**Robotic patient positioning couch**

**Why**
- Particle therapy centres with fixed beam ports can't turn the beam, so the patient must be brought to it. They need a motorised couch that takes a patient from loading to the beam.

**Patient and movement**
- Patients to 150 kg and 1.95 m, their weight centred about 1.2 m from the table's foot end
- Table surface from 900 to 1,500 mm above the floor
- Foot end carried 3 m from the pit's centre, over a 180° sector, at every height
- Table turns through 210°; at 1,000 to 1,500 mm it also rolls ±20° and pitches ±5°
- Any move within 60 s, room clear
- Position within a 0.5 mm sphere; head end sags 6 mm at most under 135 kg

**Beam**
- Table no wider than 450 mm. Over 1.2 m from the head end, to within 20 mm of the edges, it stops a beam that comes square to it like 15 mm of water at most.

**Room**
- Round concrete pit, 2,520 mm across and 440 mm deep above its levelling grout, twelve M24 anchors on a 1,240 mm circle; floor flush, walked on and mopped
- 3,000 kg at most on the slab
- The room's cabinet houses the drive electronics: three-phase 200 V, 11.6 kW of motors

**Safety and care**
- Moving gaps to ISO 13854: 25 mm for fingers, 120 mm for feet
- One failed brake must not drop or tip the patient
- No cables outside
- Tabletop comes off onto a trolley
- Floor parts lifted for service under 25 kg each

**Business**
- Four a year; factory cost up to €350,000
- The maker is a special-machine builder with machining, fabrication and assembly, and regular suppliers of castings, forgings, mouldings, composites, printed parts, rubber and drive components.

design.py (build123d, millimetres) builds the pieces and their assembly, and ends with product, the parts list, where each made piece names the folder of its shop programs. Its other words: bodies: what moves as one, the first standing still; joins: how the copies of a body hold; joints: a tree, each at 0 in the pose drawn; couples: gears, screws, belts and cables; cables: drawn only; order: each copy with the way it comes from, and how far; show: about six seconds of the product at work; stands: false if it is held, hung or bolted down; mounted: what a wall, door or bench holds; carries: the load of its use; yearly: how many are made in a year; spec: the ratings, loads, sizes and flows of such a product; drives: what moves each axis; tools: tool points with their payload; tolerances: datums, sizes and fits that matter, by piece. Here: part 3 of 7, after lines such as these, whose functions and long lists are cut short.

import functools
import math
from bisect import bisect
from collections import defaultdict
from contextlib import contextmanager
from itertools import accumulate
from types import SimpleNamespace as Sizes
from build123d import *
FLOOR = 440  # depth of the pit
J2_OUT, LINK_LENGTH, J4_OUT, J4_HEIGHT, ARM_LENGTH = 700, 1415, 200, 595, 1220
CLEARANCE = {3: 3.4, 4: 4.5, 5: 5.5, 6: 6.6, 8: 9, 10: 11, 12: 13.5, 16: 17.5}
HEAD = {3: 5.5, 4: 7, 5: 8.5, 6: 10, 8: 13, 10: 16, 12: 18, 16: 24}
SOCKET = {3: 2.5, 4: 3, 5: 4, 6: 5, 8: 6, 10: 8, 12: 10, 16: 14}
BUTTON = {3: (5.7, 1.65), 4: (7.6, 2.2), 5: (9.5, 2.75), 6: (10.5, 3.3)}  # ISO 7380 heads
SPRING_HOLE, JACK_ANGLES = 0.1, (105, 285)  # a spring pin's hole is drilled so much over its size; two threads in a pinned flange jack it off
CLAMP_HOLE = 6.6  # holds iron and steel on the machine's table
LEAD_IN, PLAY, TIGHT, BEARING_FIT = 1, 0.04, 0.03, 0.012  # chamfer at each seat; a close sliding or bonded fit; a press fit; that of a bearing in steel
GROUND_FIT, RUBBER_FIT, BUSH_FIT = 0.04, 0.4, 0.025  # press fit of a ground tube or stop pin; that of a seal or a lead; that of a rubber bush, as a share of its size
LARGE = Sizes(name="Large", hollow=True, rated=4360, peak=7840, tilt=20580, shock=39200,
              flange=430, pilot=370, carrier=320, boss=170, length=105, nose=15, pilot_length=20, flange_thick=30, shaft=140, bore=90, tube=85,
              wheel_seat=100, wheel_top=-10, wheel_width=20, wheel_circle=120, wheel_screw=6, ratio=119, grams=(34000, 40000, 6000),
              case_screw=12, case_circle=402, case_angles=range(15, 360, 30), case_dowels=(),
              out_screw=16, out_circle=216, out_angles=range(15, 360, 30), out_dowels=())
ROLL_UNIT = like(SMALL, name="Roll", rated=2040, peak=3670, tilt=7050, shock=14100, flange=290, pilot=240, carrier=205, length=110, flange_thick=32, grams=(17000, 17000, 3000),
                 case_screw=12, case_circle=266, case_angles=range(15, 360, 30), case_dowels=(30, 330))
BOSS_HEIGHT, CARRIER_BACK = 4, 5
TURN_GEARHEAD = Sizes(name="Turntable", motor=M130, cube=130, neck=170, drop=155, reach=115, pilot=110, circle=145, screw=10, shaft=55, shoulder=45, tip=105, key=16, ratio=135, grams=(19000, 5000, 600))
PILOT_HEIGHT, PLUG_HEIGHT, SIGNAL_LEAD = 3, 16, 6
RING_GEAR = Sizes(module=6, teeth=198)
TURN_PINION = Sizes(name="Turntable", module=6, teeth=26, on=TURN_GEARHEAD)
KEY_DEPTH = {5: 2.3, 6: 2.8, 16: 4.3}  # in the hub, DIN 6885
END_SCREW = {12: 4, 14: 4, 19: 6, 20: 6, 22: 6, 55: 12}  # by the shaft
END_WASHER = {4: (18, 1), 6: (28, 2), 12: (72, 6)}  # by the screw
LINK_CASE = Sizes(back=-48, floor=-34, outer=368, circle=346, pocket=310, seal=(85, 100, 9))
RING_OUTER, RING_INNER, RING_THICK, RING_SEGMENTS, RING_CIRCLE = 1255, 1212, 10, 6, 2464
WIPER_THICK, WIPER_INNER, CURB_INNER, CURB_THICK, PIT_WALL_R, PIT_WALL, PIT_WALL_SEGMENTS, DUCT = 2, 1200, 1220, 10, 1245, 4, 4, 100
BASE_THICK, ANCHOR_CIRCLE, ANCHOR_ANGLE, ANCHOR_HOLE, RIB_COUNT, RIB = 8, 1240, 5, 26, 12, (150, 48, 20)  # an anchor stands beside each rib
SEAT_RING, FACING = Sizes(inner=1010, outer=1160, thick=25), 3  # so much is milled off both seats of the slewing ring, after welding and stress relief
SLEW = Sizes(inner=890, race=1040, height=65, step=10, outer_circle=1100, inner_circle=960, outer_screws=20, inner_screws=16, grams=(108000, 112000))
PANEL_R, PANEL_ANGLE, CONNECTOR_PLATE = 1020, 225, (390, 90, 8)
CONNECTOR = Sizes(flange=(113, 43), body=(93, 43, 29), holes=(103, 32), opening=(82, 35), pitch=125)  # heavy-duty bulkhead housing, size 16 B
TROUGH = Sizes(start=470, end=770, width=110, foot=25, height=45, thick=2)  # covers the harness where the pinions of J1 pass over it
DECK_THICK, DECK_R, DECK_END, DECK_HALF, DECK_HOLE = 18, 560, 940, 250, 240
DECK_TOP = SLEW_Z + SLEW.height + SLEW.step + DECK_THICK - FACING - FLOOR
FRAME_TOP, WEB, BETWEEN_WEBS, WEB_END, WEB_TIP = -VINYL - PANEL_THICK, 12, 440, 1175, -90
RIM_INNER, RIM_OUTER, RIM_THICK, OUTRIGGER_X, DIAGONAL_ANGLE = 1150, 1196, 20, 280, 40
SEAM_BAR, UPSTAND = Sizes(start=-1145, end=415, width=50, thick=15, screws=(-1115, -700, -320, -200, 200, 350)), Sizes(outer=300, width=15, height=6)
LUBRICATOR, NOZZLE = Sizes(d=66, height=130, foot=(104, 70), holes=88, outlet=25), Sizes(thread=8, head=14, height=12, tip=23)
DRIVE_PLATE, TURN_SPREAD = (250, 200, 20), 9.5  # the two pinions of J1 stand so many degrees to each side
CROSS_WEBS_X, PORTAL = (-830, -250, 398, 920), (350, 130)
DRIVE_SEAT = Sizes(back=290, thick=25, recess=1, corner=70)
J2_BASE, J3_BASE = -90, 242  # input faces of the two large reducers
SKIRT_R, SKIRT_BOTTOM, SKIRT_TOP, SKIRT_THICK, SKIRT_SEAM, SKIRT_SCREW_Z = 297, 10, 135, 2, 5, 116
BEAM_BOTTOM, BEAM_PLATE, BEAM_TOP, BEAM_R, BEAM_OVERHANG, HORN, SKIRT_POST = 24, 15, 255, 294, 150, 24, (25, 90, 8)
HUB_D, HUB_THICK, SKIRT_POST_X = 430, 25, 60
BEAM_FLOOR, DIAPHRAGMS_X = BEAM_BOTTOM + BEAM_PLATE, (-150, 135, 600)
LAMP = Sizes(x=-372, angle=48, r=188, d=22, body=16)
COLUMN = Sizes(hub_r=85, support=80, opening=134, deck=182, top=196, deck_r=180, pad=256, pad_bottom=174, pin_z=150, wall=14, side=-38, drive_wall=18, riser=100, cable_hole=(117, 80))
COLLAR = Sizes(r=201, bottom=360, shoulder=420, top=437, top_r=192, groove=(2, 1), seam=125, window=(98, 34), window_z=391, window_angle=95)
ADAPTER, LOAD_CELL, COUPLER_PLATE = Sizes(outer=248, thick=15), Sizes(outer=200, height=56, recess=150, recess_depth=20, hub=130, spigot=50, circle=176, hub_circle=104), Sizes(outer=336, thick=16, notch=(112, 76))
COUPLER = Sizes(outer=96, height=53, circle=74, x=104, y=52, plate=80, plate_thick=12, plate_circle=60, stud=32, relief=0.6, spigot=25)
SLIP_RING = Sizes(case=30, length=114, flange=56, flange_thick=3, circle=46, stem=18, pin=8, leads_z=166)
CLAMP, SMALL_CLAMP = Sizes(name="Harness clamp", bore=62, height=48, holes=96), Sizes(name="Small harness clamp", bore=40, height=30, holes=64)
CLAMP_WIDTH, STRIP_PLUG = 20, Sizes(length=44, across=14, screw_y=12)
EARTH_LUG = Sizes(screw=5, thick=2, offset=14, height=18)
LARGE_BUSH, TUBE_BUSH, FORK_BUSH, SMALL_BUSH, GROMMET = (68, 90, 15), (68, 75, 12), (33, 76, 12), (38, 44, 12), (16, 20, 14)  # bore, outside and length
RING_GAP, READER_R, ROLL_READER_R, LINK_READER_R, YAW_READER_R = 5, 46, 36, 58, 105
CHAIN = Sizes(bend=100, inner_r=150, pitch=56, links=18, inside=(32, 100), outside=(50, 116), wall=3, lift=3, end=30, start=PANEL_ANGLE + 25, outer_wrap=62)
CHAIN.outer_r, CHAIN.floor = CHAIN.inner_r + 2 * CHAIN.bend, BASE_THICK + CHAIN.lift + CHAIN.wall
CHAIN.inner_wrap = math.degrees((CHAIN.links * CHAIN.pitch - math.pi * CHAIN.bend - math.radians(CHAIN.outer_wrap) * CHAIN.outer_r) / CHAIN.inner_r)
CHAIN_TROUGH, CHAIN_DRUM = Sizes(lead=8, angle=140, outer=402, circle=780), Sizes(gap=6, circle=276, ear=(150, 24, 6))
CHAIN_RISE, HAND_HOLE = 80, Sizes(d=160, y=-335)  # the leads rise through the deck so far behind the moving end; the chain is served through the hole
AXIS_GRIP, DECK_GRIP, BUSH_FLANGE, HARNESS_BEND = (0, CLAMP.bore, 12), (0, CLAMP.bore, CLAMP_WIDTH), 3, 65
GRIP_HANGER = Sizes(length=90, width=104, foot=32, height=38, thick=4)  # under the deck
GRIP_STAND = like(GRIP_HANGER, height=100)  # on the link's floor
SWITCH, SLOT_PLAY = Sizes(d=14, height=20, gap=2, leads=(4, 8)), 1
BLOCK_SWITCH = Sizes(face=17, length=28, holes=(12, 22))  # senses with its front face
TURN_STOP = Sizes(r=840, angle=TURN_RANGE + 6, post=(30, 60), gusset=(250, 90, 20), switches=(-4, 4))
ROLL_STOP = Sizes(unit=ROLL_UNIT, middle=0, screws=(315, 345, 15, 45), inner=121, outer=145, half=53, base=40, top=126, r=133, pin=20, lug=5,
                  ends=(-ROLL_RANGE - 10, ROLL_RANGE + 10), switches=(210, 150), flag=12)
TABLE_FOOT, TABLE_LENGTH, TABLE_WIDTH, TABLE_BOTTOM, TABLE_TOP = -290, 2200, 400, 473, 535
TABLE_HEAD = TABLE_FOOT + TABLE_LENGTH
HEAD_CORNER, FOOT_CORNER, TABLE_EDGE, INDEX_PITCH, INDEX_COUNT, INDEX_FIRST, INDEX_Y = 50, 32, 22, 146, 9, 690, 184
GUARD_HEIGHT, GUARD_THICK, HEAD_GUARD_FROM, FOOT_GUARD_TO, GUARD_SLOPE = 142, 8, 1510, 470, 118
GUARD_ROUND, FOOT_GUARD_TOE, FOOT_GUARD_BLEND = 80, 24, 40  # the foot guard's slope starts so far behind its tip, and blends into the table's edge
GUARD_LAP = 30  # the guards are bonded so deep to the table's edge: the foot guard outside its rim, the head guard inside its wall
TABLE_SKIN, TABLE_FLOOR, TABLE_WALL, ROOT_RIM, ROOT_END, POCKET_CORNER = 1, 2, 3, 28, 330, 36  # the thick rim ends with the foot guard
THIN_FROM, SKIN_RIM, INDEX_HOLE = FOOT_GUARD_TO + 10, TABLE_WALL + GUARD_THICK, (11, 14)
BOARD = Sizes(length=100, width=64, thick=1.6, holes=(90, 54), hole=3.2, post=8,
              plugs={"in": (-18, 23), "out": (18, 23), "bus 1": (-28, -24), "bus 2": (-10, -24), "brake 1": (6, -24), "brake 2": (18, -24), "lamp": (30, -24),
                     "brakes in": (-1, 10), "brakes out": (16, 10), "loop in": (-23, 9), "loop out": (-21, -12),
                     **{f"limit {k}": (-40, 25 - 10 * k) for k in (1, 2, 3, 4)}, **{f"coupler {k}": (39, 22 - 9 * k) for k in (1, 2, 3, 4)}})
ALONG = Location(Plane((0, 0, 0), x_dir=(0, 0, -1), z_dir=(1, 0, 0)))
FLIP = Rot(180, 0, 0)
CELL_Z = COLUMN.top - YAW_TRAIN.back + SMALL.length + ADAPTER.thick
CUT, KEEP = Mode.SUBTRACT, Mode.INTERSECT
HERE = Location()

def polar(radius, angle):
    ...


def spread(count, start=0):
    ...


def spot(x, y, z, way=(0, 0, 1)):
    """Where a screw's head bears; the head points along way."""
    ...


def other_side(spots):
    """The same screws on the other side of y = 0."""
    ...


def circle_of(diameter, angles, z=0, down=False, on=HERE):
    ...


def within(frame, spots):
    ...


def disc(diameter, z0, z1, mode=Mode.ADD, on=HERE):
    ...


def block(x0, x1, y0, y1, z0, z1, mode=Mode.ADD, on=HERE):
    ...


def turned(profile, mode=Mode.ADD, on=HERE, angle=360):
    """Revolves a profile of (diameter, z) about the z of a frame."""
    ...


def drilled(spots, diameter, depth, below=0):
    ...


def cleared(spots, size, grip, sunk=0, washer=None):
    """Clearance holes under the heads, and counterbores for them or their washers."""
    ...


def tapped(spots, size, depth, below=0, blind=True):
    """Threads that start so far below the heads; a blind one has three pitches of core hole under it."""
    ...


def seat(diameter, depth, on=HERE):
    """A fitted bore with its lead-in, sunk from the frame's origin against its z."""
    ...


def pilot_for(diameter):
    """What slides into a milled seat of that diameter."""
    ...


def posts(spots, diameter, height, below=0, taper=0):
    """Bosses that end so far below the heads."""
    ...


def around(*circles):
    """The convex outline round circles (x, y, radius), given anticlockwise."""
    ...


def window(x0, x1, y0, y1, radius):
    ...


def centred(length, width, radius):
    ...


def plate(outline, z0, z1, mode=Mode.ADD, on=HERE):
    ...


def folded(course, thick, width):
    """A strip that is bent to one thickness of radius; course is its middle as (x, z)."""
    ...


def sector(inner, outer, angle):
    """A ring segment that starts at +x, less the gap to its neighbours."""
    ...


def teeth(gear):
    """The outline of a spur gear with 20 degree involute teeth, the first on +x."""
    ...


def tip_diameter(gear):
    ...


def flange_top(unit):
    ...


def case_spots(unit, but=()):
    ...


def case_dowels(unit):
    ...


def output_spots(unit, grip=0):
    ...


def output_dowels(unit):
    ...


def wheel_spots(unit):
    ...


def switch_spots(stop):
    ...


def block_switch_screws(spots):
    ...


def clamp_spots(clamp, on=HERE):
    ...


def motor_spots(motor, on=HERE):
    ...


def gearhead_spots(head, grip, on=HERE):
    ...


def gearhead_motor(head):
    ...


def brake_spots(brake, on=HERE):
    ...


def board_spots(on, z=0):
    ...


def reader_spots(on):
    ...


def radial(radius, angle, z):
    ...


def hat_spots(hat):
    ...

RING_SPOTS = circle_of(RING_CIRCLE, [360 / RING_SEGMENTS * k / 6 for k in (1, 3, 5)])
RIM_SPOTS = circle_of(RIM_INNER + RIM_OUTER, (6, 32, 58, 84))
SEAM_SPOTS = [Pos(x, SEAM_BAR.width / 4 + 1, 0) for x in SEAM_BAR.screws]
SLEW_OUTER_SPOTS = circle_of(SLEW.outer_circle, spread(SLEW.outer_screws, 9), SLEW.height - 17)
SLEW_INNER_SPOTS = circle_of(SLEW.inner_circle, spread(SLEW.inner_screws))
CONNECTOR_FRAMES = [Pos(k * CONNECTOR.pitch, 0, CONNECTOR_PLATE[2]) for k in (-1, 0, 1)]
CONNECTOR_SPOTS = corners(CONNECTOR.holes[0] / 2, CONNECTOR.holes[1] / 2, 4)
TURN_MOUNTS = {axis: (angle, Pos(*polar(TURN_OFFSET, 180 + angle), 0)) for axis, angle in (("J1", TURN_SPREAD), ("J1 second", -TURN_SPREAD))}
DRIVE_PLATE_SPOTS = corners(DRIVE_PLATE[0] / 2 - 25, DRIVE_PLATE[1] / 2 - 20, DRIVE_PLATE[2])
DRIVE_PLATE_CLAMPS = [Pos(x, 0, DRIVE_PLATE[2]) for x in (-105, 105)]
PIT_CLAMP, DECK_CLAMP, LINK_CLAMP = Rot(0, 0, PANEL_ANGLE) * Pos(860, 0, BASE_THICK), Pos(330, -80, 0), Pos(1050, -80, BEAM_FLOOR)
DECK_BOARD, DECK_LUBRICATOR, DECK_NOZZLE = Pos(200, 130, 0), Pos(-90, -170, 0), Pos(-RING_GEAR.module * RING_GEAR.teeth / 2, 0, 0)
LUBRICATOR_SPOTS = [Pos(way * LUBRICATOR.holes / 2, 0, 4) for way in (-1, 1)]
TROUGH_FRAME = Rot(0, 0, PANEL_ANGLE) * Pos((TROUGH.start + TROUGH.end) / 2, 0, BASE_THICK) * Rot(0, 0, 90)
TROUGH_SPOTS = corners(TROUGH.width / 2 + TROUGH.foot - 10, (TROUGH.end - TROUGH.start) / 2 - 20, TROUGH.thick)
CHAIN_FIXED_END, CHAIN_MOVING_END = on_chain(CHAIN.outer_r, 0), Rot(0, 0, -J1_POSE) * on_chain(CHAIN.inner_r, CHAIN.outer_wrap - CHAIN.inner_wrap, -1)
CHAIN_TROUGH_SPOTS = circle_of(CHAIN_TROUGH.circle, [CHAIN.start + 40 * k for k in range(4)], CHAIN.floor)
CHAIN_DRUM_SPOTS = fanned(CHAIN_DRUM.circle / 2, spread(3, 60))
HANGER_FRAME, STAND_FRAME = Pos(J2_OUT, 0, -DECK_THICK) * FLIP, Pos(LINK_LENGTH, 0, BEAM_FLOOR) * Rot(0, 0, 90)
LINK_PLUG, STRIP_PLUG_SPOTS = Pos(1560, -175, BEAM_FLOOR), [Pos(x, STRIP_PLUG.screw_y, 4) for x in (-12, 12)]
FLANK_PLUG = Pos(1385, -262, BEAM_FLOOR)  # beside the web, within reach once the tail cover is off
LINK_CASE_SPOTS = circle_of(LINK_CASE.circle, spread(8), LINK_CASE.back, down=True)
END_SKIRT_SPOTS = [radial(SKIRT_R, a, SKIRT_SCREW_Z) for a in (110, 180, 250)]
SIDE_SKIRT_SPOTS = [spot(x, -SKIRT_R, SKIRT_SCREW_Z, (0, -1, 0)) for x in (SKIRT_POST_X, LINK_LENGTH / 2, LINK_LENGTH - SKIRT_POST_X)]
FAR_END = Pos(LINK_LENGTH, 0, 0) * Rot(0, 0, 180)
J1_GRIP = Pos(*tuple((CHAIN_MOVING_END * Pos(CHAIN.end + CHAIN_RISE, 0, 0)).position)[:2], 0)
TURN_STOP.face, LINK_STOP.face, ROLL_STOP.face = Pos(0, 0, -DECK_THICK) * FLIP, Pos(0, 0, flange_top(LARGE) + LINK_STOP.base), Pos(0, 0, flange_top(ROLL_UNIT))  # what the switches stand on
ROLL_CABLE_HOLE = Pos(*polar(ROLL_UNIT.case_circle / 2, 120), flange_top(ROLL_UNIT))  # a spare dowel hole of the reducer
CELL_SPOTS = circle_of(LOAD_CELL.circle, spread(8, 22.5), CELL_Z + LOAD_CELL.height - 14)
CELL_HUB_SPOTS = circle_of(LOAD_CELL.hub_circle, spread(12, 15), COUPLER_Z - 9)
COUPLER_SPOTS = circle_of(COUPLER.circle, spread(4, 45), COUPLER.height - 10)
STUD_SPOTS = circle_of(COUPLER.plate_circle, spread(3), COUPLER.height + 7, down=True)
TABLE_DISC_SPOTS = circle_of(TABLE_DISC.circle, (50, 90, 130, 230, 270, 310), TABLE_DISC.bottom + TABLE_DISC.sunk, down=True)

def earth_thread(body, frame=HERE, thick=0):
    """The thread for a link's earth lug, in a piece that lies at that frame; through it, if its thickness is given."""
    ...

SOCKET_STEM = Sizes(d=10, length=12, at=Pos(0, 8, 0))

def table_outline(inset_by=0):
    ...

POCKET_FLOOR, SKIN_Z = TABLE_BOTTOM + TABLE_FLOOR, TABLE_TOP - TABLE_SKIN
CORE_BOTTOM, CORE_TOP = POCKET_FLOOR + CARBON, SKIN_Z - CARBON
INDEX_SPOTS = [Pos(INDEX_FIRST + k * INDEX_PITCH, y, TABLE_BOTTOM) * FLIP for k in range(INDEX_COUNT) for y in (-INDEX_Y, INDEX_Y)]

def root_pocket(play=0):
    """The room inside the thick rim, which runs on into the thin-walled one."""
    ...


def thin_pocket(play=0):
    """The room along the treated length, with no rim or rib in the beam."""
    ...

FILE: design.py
def top_outline(play):
    """The skin reaches the side walls, and steps in beside the guards."""
    with BuildSketch() as outline:
        add(thin_pocket(play))
        split(bisect_by=Plane.YZ.offset(HEAD_GUARD_FROM - 2.5), keep=Keep.BOTTOM)
        add(table_outline(SKIN_RIM + play))
        fillet([v for v in outline.vertices() if THIN_FROM < v.X < HEAD_GUARD_FROM and abs(TABLE_WIDTH / 2 - abs(v.Y) - SKIN_RIM - play) < 0.01], 3.5)
    return outline.sketch


def thin_room(play, floor, top):
    with BuildPart() as room:
        plate(thin_pocket(play), floor, top)
        fillet(room.edges().group_by(Axis.Z)[0], TABLE_EDGE - TABLE_WALL)
    return room.part


def foot_rebate():
    """What stays of the shell beside the foot guard's lap; the epoxy fills the round ends of the rebate."""
    corner = GUARD_THICK / 2 + 1
    with BuildSketch() as outline:
        add(table_outline())
        split(bisect_by=Plane.YZ.offset(FOOT_GUARD_TO + corner))
        add(table_outline(GUARD_THICK))
        fillet([v for v in outline.vertices() if abs(v.X - FOOT_GUARD_TO - corner) < 0.1 and abs(v.Y) < TABLE_WIDTH / 2 - 1], corner)
    return outline.sketch


def make_table_shell():
    with BuildPart() as shell:
        plate(table_outline(), TABLE_BOTTOM, TABLE_TOP - GUARD_LAP)
        fillet(shell.edges().group_by(Axis.Z)[0], TABLE_EDGE)
        plate(foot_rebate(), TABLE_TOP - GUARD_LAP, TABLE_TOP)
        plate(table_outline(SKIN_RIM), CORE_TOP, TABLE_TOP, CUT)
        plate(root_pocket(), POCKET_FLOOR, CORE_TOP, CUT)
        add(thin_room(0, POCKET_FLOOR, TABLE_TOP), mode=CUT)
        drilled(TABLE_DISC_SPOTS, CLEARANCE[12], 30)
        drilled(INDEX_SPOTS, *INDEX_HOLE)
    return shell.part


def make_table_skin():
    with BuildPart() as skin:
        plate(top_outline(0.4), 0, TABLE_SKIN)
    return skin.part


def guard_profile(tip, way, toe):
    """A guard from the side: it rises from its tip, and runs that way to the table's end."""
    end, foot, top = tip + way * TABLE_LENGTH / 2, (tip + way * toe, 0), (tip + way * GUARD_SLOPE, GUARD_HEIGHT)
    with BuildSketch() as outline:
        Polygon(*[(tip, 0), (tip, -GUARD_LAP), (end, -GUARD_LAP), (end, GUARD_HEIGHT), top, *([foot] if toe else [])][::way], align=None)
        fillet(outline.vertices().sort_by_distance(top)[0], GUARD_ROUND)
        if toe:
            fillet(outline.vertices().sort_by_distance(foot)[0], FOOT_GUARD_BLEND)
    return outline.sketch


def guard(tip, way, inset_by=0, toe=0):
    with BuildPart() as wall:
        plate(table_outline(inset_by), -GUARD_LAP, GUARD_HEIGHT)
        plate(table_outline(inset_by + GUARD_THICK), -GUARD_LAP, GUARD_HEIGHT, CUT)
        extrude(Plane.XZ * guard_profile(tip, way, toe), TABLE_WIDTH, both=True, mode=KEEP)
    return wall.part


HEAD_GUARD_HOLES = [(y, z) for z, ys in ((118, (-33, 33)), (82, (-33, 33)), (46, (-33, 0, 33))) for y in ys]


def make_head_guard():
    with BuildPart() as wall:
        add(guard(HEAD_GUARD_FROM, 1, TABLE_WALL))
        drilled([spot(TABLE_HEAD - TABLE_WALL, y, z, (1, 0, 0)) for y, z in HEAD_GUARD_HOLES], 8.5, GUARD_THICK)
    return wall.part


def make_foot_guard():
    return guard(FOOT_GUARD_TO, -1, toe=FOOT_GUARD_TOE)


# ================================================================ standard parts
def make_screw(kind, size, length):
    """ISO 4762 cap, ISO 7380 button and ISO 10642 countersunk screws."""
    shank = [(0, -length), (size - 0.8, -length), (size, 0.4 - length)]
    if kind == "Cap":
        head, top = [(size, 0), (HEAD[size], 0), (HEAD[size], 0.9 * size), (HEAD[size] - 0.2 * size, size)], size
    elif kind == "Button":
        across, top = BUTTON[size]
        head = [(size, 0), (across, 0), (across, 0.15 * top), (0.8 * across, 0.65 * top), (0.5 * across, top)]
    else:
        head, top = [(size, -0.62 * size), (2.24 * size, 0)], 0
    with BuildPart() as screw:
        turned([*shank, *head, (0, top)])
        with BuildSketch(Plane.XY.offset(top)):
            RegularPolygon(SOCKET[size] / (2 if kind == "Cap" else 2.6), 6, major_radius=False)
        extrude(amount=-0.4 * size, mode=CUT)
    return screw.part


def make_tapping_screw():
    with BuildPart() as screw:
        turned([(0, -13), (0.6, -13), (2.9, -10.7), (2.9, 0), (5.5, 0), (5.5, 1.4), (3.6, 2.4), (0, 2.4)])
    return screw.part


def make_dowel(size, length):
    with BuildPart() as pin:  # ISO 2338
        disc(size, 0, length)
        chamfer(pin.edges().filter_by(GeomType.CIRCLE), size / 10)
    return pin.part


def make_spring_pin(size, length):
    """ISO 8752, drawn as it sits; free it is 0.5 to 0.8 over its size, so it takes up holes that are 0.1 out of line."""
    with BuildPart() as pin:
        disc(size + SPRING_HOLE + PLAY, 0, length)
        chamfer(pin.edges().filter_by(GeomType.CIRCLE), size / 10)
        disc(0.6 * size, 0, length, CUT)
        block(0, size, -0.5, 0.5, 0, length, CUT)
    return pin.part


def make_ring(bore, outer, width):
    """A washer, a seal, an encoder's ring or one ring of a bearing."""
    with BuildPart() as ring:
        disc(outer, 0, width)
        disc(bore, 0, width, CUT)
    return ring.part


def make_washer(washer):
    return make_ring(washer.bore, washer.outer, washer.thick)


def make_seal(bore, outer, width):
    return make_ring(bore - RUBBER_FIT, outer + RUBBER_FIT, width)


def make_sealing_cap(unit):
    with BuildPart() as cap:
        disc(unit.tube + RUBBER_FIT, 0, 7)
        disc(unit.tube - 1.4, 0, 6, CUT)
    return cap.part


def make_bush(bore, outer, length):
    free = round(outer * (1 + BUSH_FIT), 1)
    with BuildPart() as bush:
        turned([(bore, -length), (outer - 1, -length), (free, 2 - length), (free, 0), (free + 4, 0), (free + 4, BUSH_FLANGE), (bore, BUSH_FLANGE)])
    return bush.part


def make_cable_grip(name):
    """A split rubber plug; each lead has a hole of its own, which squeezes it."""
    (_, outer, length), _ = GRIPS[name]
    with BuildPart() as grip:
        add(make_bush(0, outer, length))
        for at, across in GRIP_HOLES[name]:
            disc(across - RUBBER_FIT, -length, BUSH_FLANGE, CUT, at)
    return grip.part


def make_insert():
    with BuildPart() as insert:
        disc(5, -6, 0)
        disc(4, -6, 0, CUT)
    return insert.part


def make_earth_lug():
    with BuildPart() as lug:
        plate(around((0, 0, 5.5), (EARTH_LUG.offset, 0, 5)), 0, EARTH_LUG.thick)
        disc(9, EARTH_LUG.thick, EARTH_LUG.height, on=Pos(EARTH_LUG.offset, 0, 0))
        disc(CLEARANCE[EARTH_LUG.screw], 0, EARTH_LUG.thick, CUT)
    return lug.part


def make_lower_carbon_sheet():
    with BuildPart() as sheet:
        plate(root_pocket(0.4), POCKET_FLOOR, CORE_BOTTOM)
        plate(thin_pocket(TABLE_EDGE - TABLE_WALL + 0.4), POCKET_FLOOR, CORE_BOTTOM)
        drilled(INDEX_SPOTS, *INDEX_HOLE)
        drilled(TABLE_DISC_SPOTS, CLEARANCE[12], 30)
    return sheet.part


def make_upper_carbon_sheet():
    with BuildPart() as sheet:
        plate(top_outline(0.4), CORE_TOP, SKIN_Z)
    return sheet.part


def make_end_washer(screw):
    return make_ring(CLEARANCE[screw], *END_WASHER[screw])


def make_inner_ring(bearing):
    return make_ring(bearing.bore, bearing.split, bearing.width)


def make_outer_ring(bearing):
    return make_ring(bearing.split + 0.1, bearing.outer, bearing.width)


def ball_row(bearing, play=0, mode=Mode.ADD):
    """The balls of a support bearing hold its sliding outer ring; they are one ridge in the race"""
    disc(bearing.split + bearing.width / 3 + 2 * play, bearing.width / 3 - play, 2 * bearing.width / 3 + play, mode)


def make_support_inner_ring(bearing):
    with BuildPart() as ring:
        disc(bearing.split, 0, bearing.width)
        ball_row(bearing)
        disc(bearing.bore, 0, bearing.width, CUT)
    return ring.part


def make_support_outer_ring(bearing):
    with BuildPart() as ring:
        add(make_outer_ring(bearing))
        ball_row(bearing, 0.05, CUT)
    return ring.part


def make_encoder_ring(bore, reader_r):
    return make_ring(bore + PLAY, 2 * (reader_r - RING_GAP), 10)


def make_board_post():
    with BuildPart() as post:
        with BuildSketch():
            RegularPolygon(5.5 / 2, 6, major_radius=False)
        extrude(amount=BOARD.post)
        disc(3, -6, 0)
        disc(3, 1.5, BOARD.post, CUT)
    return post.part


def make_limit_switch():
    with BuildPart() as body:  # on an M6 stud
        turned([(0, -8), (6, -8), (6, 0), (SWITCH.d, 0), (SWITCH.d, SWITCH.height - 1), (SWITCH.d - 2, SWITCH.height), (0, SWITCH.height)])
    return body.part


def make_block_switch():
    half = BLOCK_SWITCH.face / 2
    with BuildPart() as body:  # its sensing face is at x = 0
        block(0, BLOCK_SWITCH.length, -half, half, 0, BLOCK_SWITCH.face)
        cleared(block_switch_screws([HERE]), 3, BLOCK_SWITCH.face)
    return body.part


def make_read_head():
    with BuildPart() as head:
        block(1 - RING_GAP, 14, -17, 17, 0, 8)
        cleared(reader_spots(HERE), 3, 8)
    return head.part


def make_connector():
    (length, width, height), insert = CONNECTOR.body, centred(CONNECTOR.opening[0] - 2, CONNECTOR.opening[1] - 2, 4)
    with BuildPart() as socket:
        plate(centred(*CONNECTOR.flange, 3), 0, 4)
        plate(centred(length, width, 4), 4, height)
        plate(insert, -12, 0)
        plate(insert, height - 16, height, CUT)
        cleared(CONNECTOR_SPOTS, 4, 4)
    return socket.part


def make_lamp():
    with BuildPart() as lamp:
        disc(LAMP.d, 0, 7)
        fillet(lamp.edges().sort_by(Axis.Z)[-1], 5)
        disc(LAMP.body, -22, 0)
    return lamp.part


def make_panel_nut(size):
    with BuildPart() as nut:
        with BuildSketch():
            RegularPolygon((size + 3) / 2, 6, major_radius=False)
            Circle(size / 2, mode=CUT)
        extrude(amount=-4)
    return nut.part


def make_harness_clamp(sizes):
    half = CLAMP_WIDTH / 2
    with BuildPart() as clamp:
        block(-half, half, -sizes.holes / 2 - 8, sizes.holes / 2 + 8, 0, 4)
        block(-half, half, -sizes.bore / 2 - 4, sizes.bore / 2 + 4, 4, sizes.height)
        disc(sizes.bore + 8, -half, half, on=Pos(0, 0, sizes.height) * ALONG)
        disc(sizes.bore, -half, half, CUT, Pos(0, 0, sizes.height) * ALONG)
        cleared(clamp_spots(sizes), 6, 4)
    return clamp.part


def chain_end(at):
    """An end bracket of the energy chain, in which the leads are tied."""
    for (across, high), wall, mode in ((CHAIN.outside, CHAIN.wall, Mode.ADD), (CHAIN.inside, 0, CUT)):
        block(0, CHAIN.end, -across / 2 - wall, across / 2 + wall, -high / 2, high / 2, mode, at)


def make_chain_trough():
    """The fixed part of the rotary energy chain; the links that roll between its two parts are left out"""
    edge_r, wall_r = CHAIN.outer_r - CHAIN.bend + CHAIN_DRUM.gap / 2, CHAIN.outer_r + CHAIN.outside[0] / 2
    start, underside = Rot(0, 0, CHAIN.start - CHAIN_TROUGH.lead), BASE_THICK + CHAIN.lift
    with BuildPart() as trough:
        plate(sector(edge_r, CHAIN_TROUGH.outer, CHAIN_TROUGH.angle), underside, CHAIN.floor, on=start)
        plate(sector(wall_r, CHAIN_TROUGH.outer, CHAIN_TROUGH.angle), BASE_THICK, underside, on=start)  # its foot
        plate(sector(wall_r, wall_r + CHAIN.wall, CHAIN_TROUGH.angle), CHAIN.floor, CHAIN.floor + CHAIN.outside[1], on=start)
        chain_end(CHAIN_FIXED_END * Rot(0, 0, 180))
        cleared(CHAIN_TROUGH_SPOTS, 6, CHAIN.lift + CHAIN.wall)
    return trough.part


CHAIN_DRUM_TAPS = [(within(Pos(0, 0, FLOOR + DECK_TOP), CHAIN_DRUM_SPOTS), 6, CHAIN_DRUM.ear[2], DECK_THICK)]


def make_chain_drum():
    """Its turning part hangs from the deck on three ears, clear of the pit's floor."""
    outer, rim, top = 2 * CHAIN.inner_r - CHAIN.outside[0], 2 * (CHAIN.inner_r + CHAIN.bend) - CHAIN_DRUM.gap, CHAIN.floor + CHAIN.outside[1]
    bore, ceiling, (reach, width, thick) = outer - 2 * CHAIN.wall, FLOOR + DECK_TOP - DECK_THICK, CHAIN_DRUM.ear
    with BuildPart() as drum:
        for at in CHAIN_DRUM_SPOTS:
            ear = at * Pos(-CHAIN_DRUM.circle / 2, 0, 0)
            block(bore / 2 - CHAIN.wall, outer / 2, -width / 2, width / 2, top, ceiling, on=ear)
            block(bore / 2, reach, -width / 2, width / 2, ceiling - thick, ceiling, on=ear)
        disc(bore, top, ceiling, CUT)
        turned([(bore, BASE_THICK + CHAIN.lift), (rim, BASE_THICK + CHAIN.lift), (rim, CHAIN.floor), (outer, CHAIN.floor), (outer, top), (bore, top)])
        chain_end(CHAIN_MOVING_END)
        tap_all(CHAIN_DRUM_TAPS)
    return drum.part


def make_strip_plug():
    half = STRIP_PLUG.length / 2
    with BuildPart() as plug:
        block(4 - half, half - 4, -STRIP_PLUG.across / 2, STRIP_PLUG.screw_y + 5, 0, 4)
        disc(STRIP_PLUG.across, -half, half, on=Pos(0, 0, STRIP_PLUG.across / 2 + 2) * ALONG)
        cleared(STRIP_PLUG_SPOTS, 4, 4)
    return plug.part


def make_lubricator():
    with BuildPart() as pump:
        plate(centred(*LUBRICATOR.foot, 6), 0, 4)
        disc(LUBRICATOR.d, 4, LUBRICATOR.height)
        fillet(pump.edges().sort_by(Axis.Z)[-1], 12)
        cleared(LUBRICATOR_SPOTS, 6, 4)
    return pump.part


def make_grease_nozzle():
    with BuildPart() as nozzle:
        with BuildSketch():
            RegularPolygon(NOZZLE.head / 2, 6, major_radius=False)
        extrude(amount=NOZZLE.height)
        disc(NOZZLE.thread, -NOZZLE.tip, 0)
        disc(3, -NOZZLE.tip, NOZZLE.height, CUT)
    return nozzle.part


SLIP_RING_TOP = CELL_Z + 2
SLIP_RING_SPOTS = circle_of(SLIP_RING.circle, spread(3), SLIP_RING_TOP + SLIP_RING.flange_thick)


def slip_ring_core(play=0, mode=Mode.ADD):
    """The rotor's stem, and its stack of rings."""
    low = SLIP_RING_TOP - SLIP_RING.length
    disc(SLIP_RING.stem + 2 * play, COLUMN.pin_z - SLIP_RING.pin, low + 10, mode)
    disc(SLIP_RING.stem + 4 + 2 * play, low + 10 - play, SLIP_RING_TOP - 10 + play, mode)


def make_slip_ring_case():
    with BuildPart() as case:  # hangs in the cable tube of J7, and turns with the table
        disc(SLIP_RING.case, SLIP_RING_TOP - SLIP_RING.length, SLIP_RING_TOP)
        disc(SLIP_RING.flange, SLIP_RING_TOP, SLIP_RING_TOP + SLIP_RING.flange_thick)
        slip_ring_core(0.05, CUT)
        cleared(SLIP_RING_SPOTS, 3, SLIP_RING.flange_thick)
    return case.part


def make_slip_ring_rotor():
    half = (SLIP_RING.pin + PLAY) / 2
    with BuildPart() as rotor:  # its fork straddles a pin in the column
        slip_ring_core()
        block(-half, half, -SLIP_RING.stem, SLIP_RING.stem, 0, COLUMN.pin_z + SLIP_RING.pin, CUT)
    return rotor.part


def make_socket_panel():
    length, height = COLLAR.window
    with BuildPart() as panel:
        block(0.5 - length / 2, length / 2 - 0.5, 0.5 - height / 2, height / 2 - 0.5, 0, 7)
        drilled([Pos(x, 0, 7) for x in (-28, 0, 28)], 14, 5)
        disc(SOCKET_STEM.d, -SOCKET_STEM.length, 0, on=SOCKET_STEM.at)
    return panel.part


# ================================================================ bought drive units
def keyway(unit, z0, z1, on=HERE):
    block(0, unit.shaft / 2 + KEY_DEPTH[unit.key], -unit.key / 2, unit.key / 2, z0, z1, CUT, on)


def shaft_end(unit):
    return Pos(0, 0, unit.tip - 0.3)


def end_thread(shaft):
    return END_SCREW[shaft], 2 * END_SCREW[shaft] + 4


def tap_all(taps):
    """Threads of a bought unit, each as (spots, size, depth, how far below the heads)."""
    for tap in taps:
        tapped(*tap, blind=False)


def shaft_taps(unit):
    return [([shaft_end(unit)], *end_thread(unit.shaft), 0)]


def gearhead_taps(head):
    motor = head.motor
    return [(gearhead_spots(head, 0), head.screw, 2 * head.screw + 2, 0), (motor_spots(motor, gearhead_motor(head)), motor.screw, 2 * motor.screw + 2, motor.flange)]


def reducer_case_taps(unit):
    return [(LINK_CASE_SPOTS, 8, 16, -LINK_CASE.back)] if unit is LARGE else [(switch_spots(ROLL_STOP), 6, 10, 0)] if unit is ROLL_UNIT else []


def carrier_taps(unit):
    return [(output_spots(unit), unit.out_screw, 2 * unit.out_screw - 2, 0)]


def input_taps(unit):
    return [(wheel_spots(unit), unit.wheel_screw, 2 * unit.wheel_screw + 4, unit.wheel_width - unit.wheel_screw - 0.5)]


SLEW_TAPS = [(within(Pos(0, 0, SLEW.step + SLEW.height), SLEW_INNER_SPOTS), 16, 32, 0)]
CELL_TAPS = [(CELL_HUB_SPOTS, 8, 18, COUPLER_PLATE.thick - 9)]


def keyed_shaft(unit, start):
    """An output shaft with its shoulder, its DIN 6885 key and a thread in its end."""
    disc(unit.shaft + 4, start, unit.shoulder)
    disc(unit.shaft - 0.02, unit.shoulder, shaft_end(unit).position.Z)
    block(0, unit.shaft / 2 + KEY_DEPTH[unit.key] - 0.2, 0.01 - unit.key / 2, unit.key / 2 - 0.01, unit.shoulder + 1, unit.tip - 2)
    tap_all(shaft_taps(unit))


def motor_case(motor, z0, z1):
    """A length of square housing, scalloped for the driver."""
    with BuildSketch() as outline:
        RectangleRounded(motor.square, motor.square, motor.square / 8)
        with PolarLocations(motor.circle / 2 + 10, 4, 45):
            SlotCenterToCenter(20, HEAD[motor.screw] + 3, mode=CUT)
    plate(outline.sketch, z0, z1)


def motor_lengths(motor):
    """Where the stator ends, and where the brake does."""
    return -round(0.62 * motor.length), -round(0.84 * motor.length)


def power_plug(motor):
    return spot(motor.square / 2 + PLUG_HEIGHT, 0, -0.5 * motor.length, (1, 0, 0))


def encoder_plug(motor):
    return spot(motor.square / 2 + PLUG_HEIGHT - 8, 0, -0.92 * motor.length, (1, 0, 0))


def flanged_case(motor, end):
    plate(window(-motor.square / 2, motor.square / 2, -motor.square / 2, motor.square / 2, motor.square / 16), -motor.flange, 0)
    motor_case(motor, end, -motor.flange)
    disc(pilot_for(motor.pilot), 0, PILOT_HEIGHT)
    cleared(motor_spots(motor), motor.screw, motor.flange)
    disc(motor.shaft + 4.1, end, PILOT_HEIGHT, CUT)
    disc(0.5 * motor.square + 1, end + 8, -motor.flange - 8, CUT)


def make_stator(motor):
    with BuildPart() as stator:
        flanged_case(motor, motor_lengths(motor)[0])
        posts([power_plug(motor)], motor.lead + 12, PLUG_HEIGHT + 1)
    return stator.part


def make_rotor(motor):
    stator_end, brake_end = motor_lengths(motor)
    with BuildPart() as rotor:
        keyed_shaft(motor, brake_end - 8)
        disc(0.5 * motor.square, stator_end + 8.1, -motor.flange - 8.1)
        disc(0.7 * motor.square, stator_end - 10, stator_end - 6)  # friction disc of the brake
    return rotor.part


def make_motor_brake(motor):
    stator_end, brake_end = motor_lengths(motor)
    with BuildPart() as brake:
        motor_case(motor, brake_end, stator_end)
        disc(motor.shaft + 4.1, brake_end, stator_end, CUT)
        disc(0.7 * motor.square + 1, stator_end - 10.1, stator_end, CUT)
    return brake.part


def make_motor_encoder(motor):
    brake_end = motor_lengths(motor)[1]
    with BuildPart() as encoder:
        disc(motor.square - 8, -motor.length, brake_end)
        chamfer(encoder.edges().sort_by(Axis.Z)[0], 2)
        posts([encoder_plug(motor)], 16, PLUG_HEIGHT)
        disc(motor.shaft + 4.1, brake_end - 9, brake_end, CUT)
    return encoder.part


def make_flange_brake(sizes):
    with BuildPart() as brake:
        flanged_case(sizes, -sizes.length)
    return brake.part


def make_flange_brake_shaft(sizes):
    with BuildPart() as shaft:
        keyed_shaft(sizes, 2 - sizes.length)
        disc(0.5 * sizes.square, 8.1 - sizes.length, -sizes.flange - 8.1)
    return shaft.part


def brake_body(brake):
    return brake.circle - HEAD[brake.screw] - 3


def make_brake(brake):
    with BuildPart() as body:
        disc(brake.outer, 0, brake.flange)
        disc(brake_body(brake), brake.flange, brake.thick)
        disc(brake_body(brake) - 10, 3, 10, CUT)
        disc(brake.shaft + 0.1, 0, brake.thick - 3, CUT)
        cleared(brake_spots(brake), brake.screw, brake.flange)
    return body.part


def make_brake_disc(brake):
    with BuildPart() as rotor:
        disc(brake.shaft - 0.02, -brake.reach, brake.thick - 4)
        disc(brake_body(brake) - 11, 3.1, 9.9)
        block(0, brake.shaft / 2 + KEY_DEPTH[5] - 0.2, -2.49, 2.49, -brake.reach, 14 - brake.reach)
    return rotor.part


def make_gearhead_case(head):
    half, motor, face = head.cube / 2, head.motor, gearhead_motor(head)
    with BuildPart() as case:
        disc(head.neck, half - head.drop, 0)
        block(-head.reach, half, -half, half, -head.drop - half, half - head.drop)
        disc(pilot_for(head.pilot), 0, PILOT_HEIGHT)
        disc(head.shaft + 4.1, -head.drop - 20.1, PILOT_HEIGHT, CUT)
        disc(motor.shaft + 14.1, 0, head.reach, CUT, face)
        disc(motor.pilot, 0, PILOT_HEIGHT + 1, CUT, face)
        tap_all(gearhead_taps(head))
    return case.part


def make_gearhead_output(head):
    with BuildPart() as shaft:
        keyed_shaft(head, -head.drop - 20)
    return shaft.part


def make_gearhead_input(head):
    motor = head.motor
    with BuildPart() as hub:
        disc(motor.shaft + 14, motor.shoulder, head.reach - head.shaft / 2 - 2.5)
        disc(motor.shaft, motor.shoulder, motor.tip + 1, CUT)
        keyway(motor, motor.shoulder, motor.tip)
    return hub.part


def reducer_pilot(unit, diameter):
    """The solid reducers of J4 and J6 run in line with a support bearing, so their seats are gauged to H7 and fit closely."""
    return pilot_for(diameter) if unit.hollow else diameter - PLAY


def make_reducer_case(unit):
    low, top, end, pilot = unit.pilot_length, flange_top(unit), unit.length - unit.nose, reducer_pilot(unit, unit.pilot)
    with BuildPart() as case:
        turned([(unit.carrier + 2, 0), (pilot - 2, 0), (pilot, 1), (pilot, low), (unit.flange, low), (unit.flange, top), (pilot, top), (pilot, end - 1), (pilot - 2, end),
                (unit.carrier + 0.1, end), (unit.carrier + 0.1, 20), (unit.carrier - 8, 20), (unit.carrier - 8, CARRIER_BACK), (unit.carrier + 2, CARRIER_BACK)])
        cleared(case_spots(unit), unit.case_screw, unit.flange_thick)
        tap_all(reducer_case_taps(unit))
        if unit.case_dowels:
            drilled(case_dowels(unit), unit.case_screw + SPRING_HOLE, unit.flange_thick, -unit.flange_thick)
        if unit is ROLL_UNIT:
            drilled([ROLL_CABLE_HOLE], unit.case_screw, unit.flange_thick)
    return case.part


def make_reducer_carrier(unit):
    step, top, boss = unit.length - 35, unit.length + BOSS_HEIGHT, reducer_pilot(unit, unit.boss)
    with BuildPart() as carrier:
        turned([(unit.shaft + 0.1, CARRIER_BACK + 1), (unit.carrier - 9, CARRIER_BACK + 1), (unit.carrier - 9, 20.1), (unit.carrier, 20.1), (unit.carrier, unit.length),
                (boss, unit.length), (boss, top - 0.5), (unit.boss - 1, top), (unit.tube, top), (unit.tube, step), (unit.shaft + 0.1, step)])
        disc(unit.shaft + 12.1, 23.9, 36.1, CUT)
        tap_all(carrier_taps(unit))
        if unit.out_dowels:
            drilled(output_dowels(unit), unit.out_screw + SPRING_HOLE, 16, -16)
    return carrier.part


def make_reducer_input(unit):
    end = unit.wheel_top - unit.wheel_width + 2
    with BuildPart() as shaft:
        disc(unit.shaft, unit.wheel_top, unit.length - 35.1)
        disc(unit.shaft + 12, 24, 36)
        disc(unit.wheel_seat - 0.02, end, unit.wheel_top)
        disc(unit.bore, end, unit.length, CUT)
        keyway(Sizes(shaft=unit.bore, key=5), end, end + 24)
        tap_all(input_taps(unit))
    return shaft.part


def make_slewing_outer_ring():
    with BuildPart() as ring:
        extrude(teeth(RING_GEAR), SLEW.height, dir=(0, 0, 1))
        disc(SLEW.race + 0.1, 0, SLEW.height, CUT)
        disc(SLEW.race + 16.1, 27.9, 48.1, CUT)  # race of the crossed rollers
        cleared(SLEW_OUTER_SPOTS, 16, SLEW.height)
        drilled(SLEW_OUTER_SPOTS, 26, 17, -17)
    return ring.part


def make_slewing_inner_ring():
    with BuildPart() as ring:
        disc(SLEW.race, SLEW.step, SLEW.step + SLEW.height)
        disc(SLEW.race + 16, 28, 48)
        disc(SLEW.inner, 0, SLEW.step + SLEW.height, CUT)
        tap_all(SLEW_TAPS)
    return ring.part


def make_load_cell():
    top = CELL_Z + LOAD_CELL.height
    with BuildPart() as cell:
        turned([(LOAD_CELL.recess, CELL_Z), (LOAD_CELL.outer, CELL_Z), (LOAD_CELL.outer, top - 2), (LOAD_CELL.hub, top - 2), (LOAD_CELL.hub, top), (pilot_for(LOAD_CELL.spigot), top),
                (pilot_for(LOAD_CELL.spigot), top + 3), (36, top + 3), (36, CELL_Z + LOAD_CELL.recess_depth), (LOAD_CELL.recess, CELL_Z + LOAD_CELL.recess_depth)])
        cleared(CELL_SPOTS, 8, LOAD_CELL.height, 14)
        tap_all(CELL_TAPS)
    return cell.part

def make_coupler():
    with BuildPart() as coupler:
        disc(COUPLER.outer, 0, COUPLER.height)
        disc(pilot_for(COUPLER.spigot), -4, 0)
        seat(COUPLER.stud, 32, Pos(0, 0, COUPLER.height))
        cleared(COUPLER_SPOTS, 8, COUPLER.height, 10)
    return coupler.part


def make_pull_stud(under=0.02, diamond=False):
    """One round stud places the top and one diamond stud turns it; the two others are undersize, and only hold it down."""
    across, tip = COUPLER.stud - under, COUPLER.height - 30
    with BuildPart() as stud:
        turned([(0, tip), (COUPLER.stud - 8, tip), (across, tip + 6), (across, COUPLER.height), (0, COUPLER.height)])
        if diamond:
            with BuildSketch(Plane.XY.offset(tip)):
                Ellipse(across / 2 - 2 * COUPLER.relief, across / 2 + COUPLER.relief)
            extrude(amount=30, mode=KEEP)
        disc(pilot_for(COUPLER.plate), COUPLER.height, COUPLER.height + COUPLER.plate_thick)
        cleared(STUD_SPOTS, 6, COUPLER.plate_thick, 7)
    return stud.part


# ================================================================ pit frame
def make_base_plate():
    with BuildPart() as base:
        disc(2 * RING_OUTER, 0, BASE_THICK)
        disc(SEAT_RING.inner - 300, 0, BASE_THICK, CUT)  # open for the grout and the building's drain
        drilled(circle_of(ANCHOR_CIRCLE, spread(RIB_COUNT, ANCHOR_ANGLE), BASE_THICK), ANCHOR_HOLE, BASE_THICK)  # for the building's M24 anchors
        tapped(circle_of(ANCHOR_CIRCLE, spread(RIB_COUNT // 2, 3 * ANCHOR_ANGLE), BASE_THICK), 16, BASE_THICK, blind=False)  # jack screws level the seat before the grout is poured
        tapped(clamp_spots(CLAMP, PIT_CLAMP), 6, BASE_THICK, 4, blind=False)
        tapped(within(TROUGH_FRAME, TROUGH_SPOTS), 6, BASE_THICK, TROUGH.thick, blind=False)
        tapped(CHAIN_TROUGH_SPOTS, 6, BASE_THICK, CHAIN.lift + CHAIN.wall, blind=False)
        earth_thread("pit", thick=BASE_THICK)
    return base.part


def hat_course(hat):
    half, low, high = hat.width / 2, hat.thick / 2, hat.height - hat.thick / 2
    return [(-half - hat.foot, low), (-half, low), (-half, high), (half, high), (half, low), (half + hat.foot, low)]


def make_harness_trough():
    with BuildPart() as trough:
        folded(hat_course(TROUGH), TROUGH.thick, TROUGH.end - TROUGH.start)
        cleared(TROUGH_SPOTS, 6, TROUGH.thick)
    return trough.part


def make_pit_rib():
    length, height, thick = RIB
    with BuildPart() as rib:
        with BuildSketch():
            Trapezoid(length, height, 55, align=(Align.CENTER, Align.MIN))
        extrude(amount=thick)
    return rib.part


SEAT_RING_CLAMPS = circle_of((SEAT_RING.inner + SLEW.race) / 2, spread(6, 15), FACING)


def make_seat_ring():
    with BuildPart() as ring:  # faced in the welded frame; a spigot stays, which centres the outer ring
        disc(SEAT_RING.outer, FACING - SEAT_RING.thick, 0)
        disc(pilot_for(SLEW.race), 0, FACING)
        disc(SEAT_RING.inner, -SEAT_RING.thick, FACING, CUT)
        tapped(SLEW_OUTER_SPOTS, 16, SEAT_RING.thick, SLEW.height - 17, blind=False)
        drilled(SEAT_RING_CLAMPS, CLAMP_HOLE, SEAT_RING.thick)
    return ring.part


def make_stop_gusset():
    """Ends the travel of J1; its top passes under a limit switch first."""
    foot, top, thick = TURN_STOP.gusset
    height = FLOOR + DECK_TOP - DECK_THICK - SWITCH.height - SWITCH.gap - BASE_THICK
    with BuildPart() as gusset:
        with BuildSketch():
            Polygon((0, 0), (foot, 0), (foot, 15), (top, height), (0, height), align=None)
        extrude(amount=thick)
    return gusset.part


def make_connector_plate():
    length, height, thick = CONNECTOR_PLATE
    with BuildPart() as panel:
        block(-length / 2, length / 2, -height / 2, height / 2, 0, thick)
        for frame in CONNECTOR_FRAMES:
            plate(centred(*CONNECTOR.opening, 4), -thick, 0, CUT, frame)
            tapped(within(frame, CONNECTOR_SPOTS), 4, thick, 4, blind=False)
    return panel.part


CURB_TOP = FLOOR - RING_THICK - WIPER_THICK
DUCT_SPOT = radial(PIT_WALL_R + PIT_WALL + 2, 180 / PIT_WALL_SEGMENTS, BASE_THICK + DUCT)


def make_pit_wall():
    with BuildPart() as wall:
        plate(sector(PIT_WALL_R, PIT_WALL_R + PIT_WALL, 360 / PIT_WALL_SEGMENTS), BASE_THICK, CURB_TOP - CURB_THICK)
        drilled([DUCT_SPOT], DUCT, 20)
    return wall.part


def make_curb():
    with BuildPart() as curb:
        plate(sector(CURB_INNER, RING_OUTER, 360 / RING_SEGMENTS), -CURB_THICK, 0)
        tapped(RING_SPOTS, 4, CURB_THICK, blind=False)
    return curb.part


def make_wiper():
    with BuildPart() as wiper:  # a free lip that lies under the floor panels, which bend it down by 0.5; it drags with 20 N m
        plate(sector(WIPER_INNER, RING_OUTER, 360 / RING_SEGMENTS), -WIPER_THICK, 0)
        cleared(RING_SPOTS, 4, WIPER_THICK)
    return wiper.part


# ================================================================ turntable frame
DECK_CABLE_HOLE = Pos(TURN_STOP.r + 60, -120, 0)
DECK_HARNESS_HOLES = [Pos(J2_OUT, y, 0) for y in (-2 * HARNESS_BEND, 0)]  # the harness dives under the deck, and rises along J2
DECK_SEAT = (pilot_for(SLEW.inner), SLEW.race + 6)  # faced in the welded frame; its inner wall centres the inner ring
DECK_CLAMPS = circle_of(SLEW.inner - 50, spread(6, 30))


def make_stop_post():
    with BuildPart() as post:
        disc(TURN_STOP.post[0], -TURN_STOP.post[1], 0)
    return post.part


def make_deck():
    with BuildPart() as deck:
        with BuildSketch():
            Circle(DECK_R)
            RectangleRounded(2 * DECK_END, 2 * DECK_HALF, 10)
            Circle(DECK_HOLE / 2, mode=CUT)
            with Locations((0, HAND_HOLE.y)):
                Circle(HAND_HOLE.d / 2, mode=CUT)
        extrude(amount=-DECK_THICK)
        turned([(DECK_SEAT[0], -DECK_THICK), (DECK_SEAT[1], -DECK_THICK), (DECK_SEAT[1], FACING - DECK_THICK), (DECK_SEAT[0], FACING - DECK_THICK)], CUT)
        for _, mount in TURN_MOUNTS.values():
            drilled([mount], tip_diameter(TURN_PINION) + 8, DECK_THICK)
            tapped(within(mount, DRIVE_PLATE_SPOTS), 12, DECK_THICK, DRIVE_PLATE[2], blind=False)
        drilled(DECK_CLAMPS, CLAMP_HOLE, DECK_THICK)
        drilled([DECK_CABLE_HOLE], GROMMET[1], DECK_THICK)
        drilled([J1_GRIP], DECK_GRIP[1], DECK_THICK)
        drilled(DECK_HARNESS_HOLES, LARGE_BUSH[1], DECK_THICK)
        cleared(CHAIN_DRUM_SPOTS, 6, DECK_THICK)
        tapped(within(HANGER_FRAME, hat_spots(GRIP_HANGER)), 6, DECK_THICK, GRIP_HANGER.thick, blind=False)
        drilled([Pos(TURN_STOP.r, 0, 0)], TURN_STOP.post[0] + 0.4, DECK_THICK)
        cleared(SLEW_INNER_SPOTS, 16, DECK_THICK)
        tapped(switch_spots(TURN_STOP), 6, DECK_THICK, blind=False)
        earth_thread("turntable", Pos(0, 0, DECK_TOP))
        tapped(clamp_spots(CLAMP, DECK_CLAMP), 6, DECK_THICK, 4, blind=False)
        tapped(board_spots(DECK_BOARD), 3, 8)
        tapped(within(DECK_LUBRICATOR, LUBRICATOR_SPOTS), 6, DECK_THICK, 4, blind=False)
        tapped([DECK_NOZZLE], NOZZLE.thread, DECK_THICK, blind=False)
    return deck.part


def web_tip(heel, notch, end):
    """The end of a web from the side: it rises from the deck and carries the rim in a notch."""
    return [(heel, DECK_TOP), (end, WEB_TIP), (end, FRAME_TOP - RIM_THICK), (notch, FRAME_TOP - RIM_THICK), (notch, FRAME_TOP)]


def make_turntable_web():
    tip = web_tip(DECK_END - 10, math.floor(math.sqrt(RIM_INNER ** 2 - (BETWEEN_WEBS / 2 + WEB) ** 2)), WEB_END)
    with BuildPart() as web:
        with BuildSketch():
            Polygon(*tip, *[(-x, z) for x, z in reversed(tip)], align=None)
        extrude(amount=WEB)
    return web.part


def outrigger(root, reach):
    with BuildPart() as web:
        with BuildSketch():
            Polygon((root, DECK_TOP), *web_tip(*reach), (root, FRAME_TOP), align=None)
        extrude(amount=WEB)
    return web.part


def make_outrigger():
    return outrigger(BETWEEN_WEBS / 2 + WEB, [math.floor(math.sqrt(r ** 2 - (OUTRIGGER_X + WEB / 2) ** 2)) for r in (DECK_R, RIM_INNER, RIM_OUTER - 10)])


def make_diagonal():
    """Runs from an outrigger's side to the middle of the rim's quarter."""
    along, across = polar(1, DIAGONAL_ANGLE)
    return outrigger((OUTRIGGER_X + WEB / 2 + across * WEB / 2) / along, (DECK_R - 1, RIM_INNER - 1, RIM_OUTER - 10))


def portal(floor, top, thick):
    """A plate between the webs, open below for the lying motor and the harness."""
    with BuildPart() as web:
        block(-BETWEEN_WEBS / 2, BETWEEN_WEBS / 2, floor, top, 0, thick)
        plate(window(-PORTAL[0] / 2, PORTAL[0] / 2, floor - 50, floor + PORTAL[1] + 12, 20), 0, thick, CUT)
    return web.part


def make_cross_web():
    with BuildPart() as web:
        add(portal(DECK_TOP, FRAME_TOP, WEB))
        block(-SEAM_BAR.width / 2 - 0.5, SEAM_BAR.width / 2 + 0.5, FRAME_TOP - SEAM_BAR.thick, FRAME_TOP, 0, WEB, CUT)  # the seam bar lies here
    return web.part


def make_seam_bar():
    """Carries the edges of both floor panels; it lifts out to free the drives of J1."""
    with BuildPart() as bar:
        block(SEAM_BAR.start, SEAM_BAR.end, -SEAM_BAR.width / 2, SEAM_BAR.width / 2, -SEAM_BAR.thick, 0)
        tapped(SEAM_SPOTS + other_side(SEAM_SPOTS), 6, SEAM_BAR.thick, blind=False)
    return bar.part


def make_rim():
    with BuildPart() as rim:
        plate(sector(RIM_INNER, RIM_OUTER, 90), -RIM_THICK, 0)
        tapped(RIM_SPOTS, 6, 11)
    return rim.part


SEAT_TOP = LARGE.pilot_length + DRIVE_SEAT.recess
SEAT_BOTTOM = SEAT_TOP - DRIVE_SEAT.thick
SEAT_CLAMPS = [Pos(x, y, SEAT_TOP) for x, y in ((165, 165), (165, -165), (-260, 80), (-260, -80))]
SEAT_ACCESS = [Pos(-J2_OUT, 0, SEAT_TOP) * SLEW_INNER_SPOTS[k] for k in (0, 1, -1)]


def make_drive_seat():
    """Carries a large reducer between two webs."""
    half = BETWEEN_WEBS / 2
    with BuildPart() as seat_plate:
        block(-DRIVE_SEAT.back, half, -half, half, SEAT_BOTTOM, SEAT_TOP)
        chamfer(seat_plate.edges().filter_by(Axis.Z).group_by(Axis.X)[-1], DRIVE_SEAT.corner)
        disc(LARGE.flange + 2, LARGE.pilot_length, SEAT_TOP, CUT)
        seat(LARGE.pilot, DRIVE_SEAT.thick, Pos(0, 0, LARGE.pilot_length))
        tapped(case_spots(LARGE), LARGE.case_screw, DRIVE_SEAT.thick, LARGE.flange_thick, blind=False)
        drilled(SEAT_ACCESS, 30, DRIVE_SEAT.thick)  # the driver reaches the slewing ring's screws
        drilled(SEAT_CLAMPS, CLAMP_HOLE, DRIVE_SEAT.thick)
    return seat_plate.part


def make_drive_plate():
    length, width, thick = DRIVE_PLATE
    with BuildPart() as mount:
        plate(window(-length / 2, length / 2, -width / 2, width / 2, 15), 0, thick)
        seat(TURN_GEARHEAD.pilot, thick, Pos(0, 0, thick))
        cleared(DRIVE_PLATE_SPOTS, 12, thick)  # their play sets the mesh
        cleared(gearhead_spots(TURN_GEARHEAD, thick, Pos(0, 0, thick) * FLIP), TURN_GEARHEAD.screw, thick)
        drilled(DRIVE_PLATE_CLAMPS, CLAMP_HOLE, thick)
    return mount.part


# ================================================================ beam of the low link
HUB_BOTTOM = J2_BASE + LARGE.length
HUB_CLAMPS = circle_of(370, (90, 270), BEAM_FLOOR)
BULKHEAD_X = LINK_LENGTH - DRIVE_SEAT.back - BEAM_PLATE
BEAM_CEILING, CABLE_HEIGHT = BEAM_TOP - BEAM_PLATE, 135


def output_face(unit, grip, bore, on=HERE):
    """What a link needs to sit on a reducer's carrier: the pilot's seat, the bolt and dowel holes and a way for the harness."""
    seat(unit.boss, BOSS_HEIGHT + 1, on * Pos(0, 0, unit.length) * FLIP)
    cleared(within(on, output_spots(unit, grip)), unit.out_screw, grip)
    if unit.out_dowels:
        drilled(within(on, output_dowels(unit)), unit.out_screw + SPRING_HOLE, grip)
    if bore:
        disc(bore, unit.length, unit.length + grip + 3, CUT, on)


def post_frame(screw, back):
    way = Axis(screw).direction
    return Location(Plane((screw * Pos(0, 0, -back)).position, x_dir=Vector(0, 0, 1).cross(way), z_dir=way))


POST_SAG = SKIRT_R - math.sqrt((SKIRT_R - SKIRT_THICK) ** 2 - (SKIRT_POST[0] / 2) ** 2)
SKIRT_POSTS = [end * post_frame(s, back) for end in (HERE, FAR_END) for spots, back in ((END_SKIRT_SPOTS, POST_SAG), (SIDE_SKIRT_SPOTS, SKIRT_THICK)) for s in spots]


def make_link_floor():
    width, _, thick = SKIRT_POST
    with BuildPart() as bottom:
        with BuildSketch():
            with Locations((LINK_LENGTH / 2, 0)):
                SlotCenterToCenter(LINK_LENGTH, 2 * BEAM_R)
            Circle(HUB_D / 2 + 0.2, mode=CUT)
        extrude(amount=BEAM_PLATE)
        for at in SKIRT_POSTS:  # notches that locate the posts
            block(-width / 2 - 0.1, width / 2 + 0.1, -200, 0, -thick, 5, CUT, at)
        tapped(clamp_spots(CLAMP, Pos(0, 0, -BEAM_BOTTOM) * LINK_CLAMP), 6, BEAM_PLATE, 4, blind=False)
        tapped(within(Pos(0, 0, -BEAM_BOTTOM) * STAND_FRAME, hat_spots(GRIP_STAND)), 6, BEAM_PLATE, GRIP_STAND.thick, blind=False)
        for plug in (LINK_PLUG, FLANK_PLUG):
            tapped(within(Pos(0, 0, -BEAM_BOTTOM) * plug, STRIP_PLUG_SPOTS), 4, BEAM_PLATE, 4, blind=False)
        block(LINK_LENGTH + 10, LINK_LENGTH + 27, -BEAM_R, -270, 0, BEAM_PLATE, CUT)  # the lead of the skirt's strips rises here
        earth_thread("link", Pos(0, 0, BEAM_BOTTOM), BEAM_PLATE)
    return bottom.part
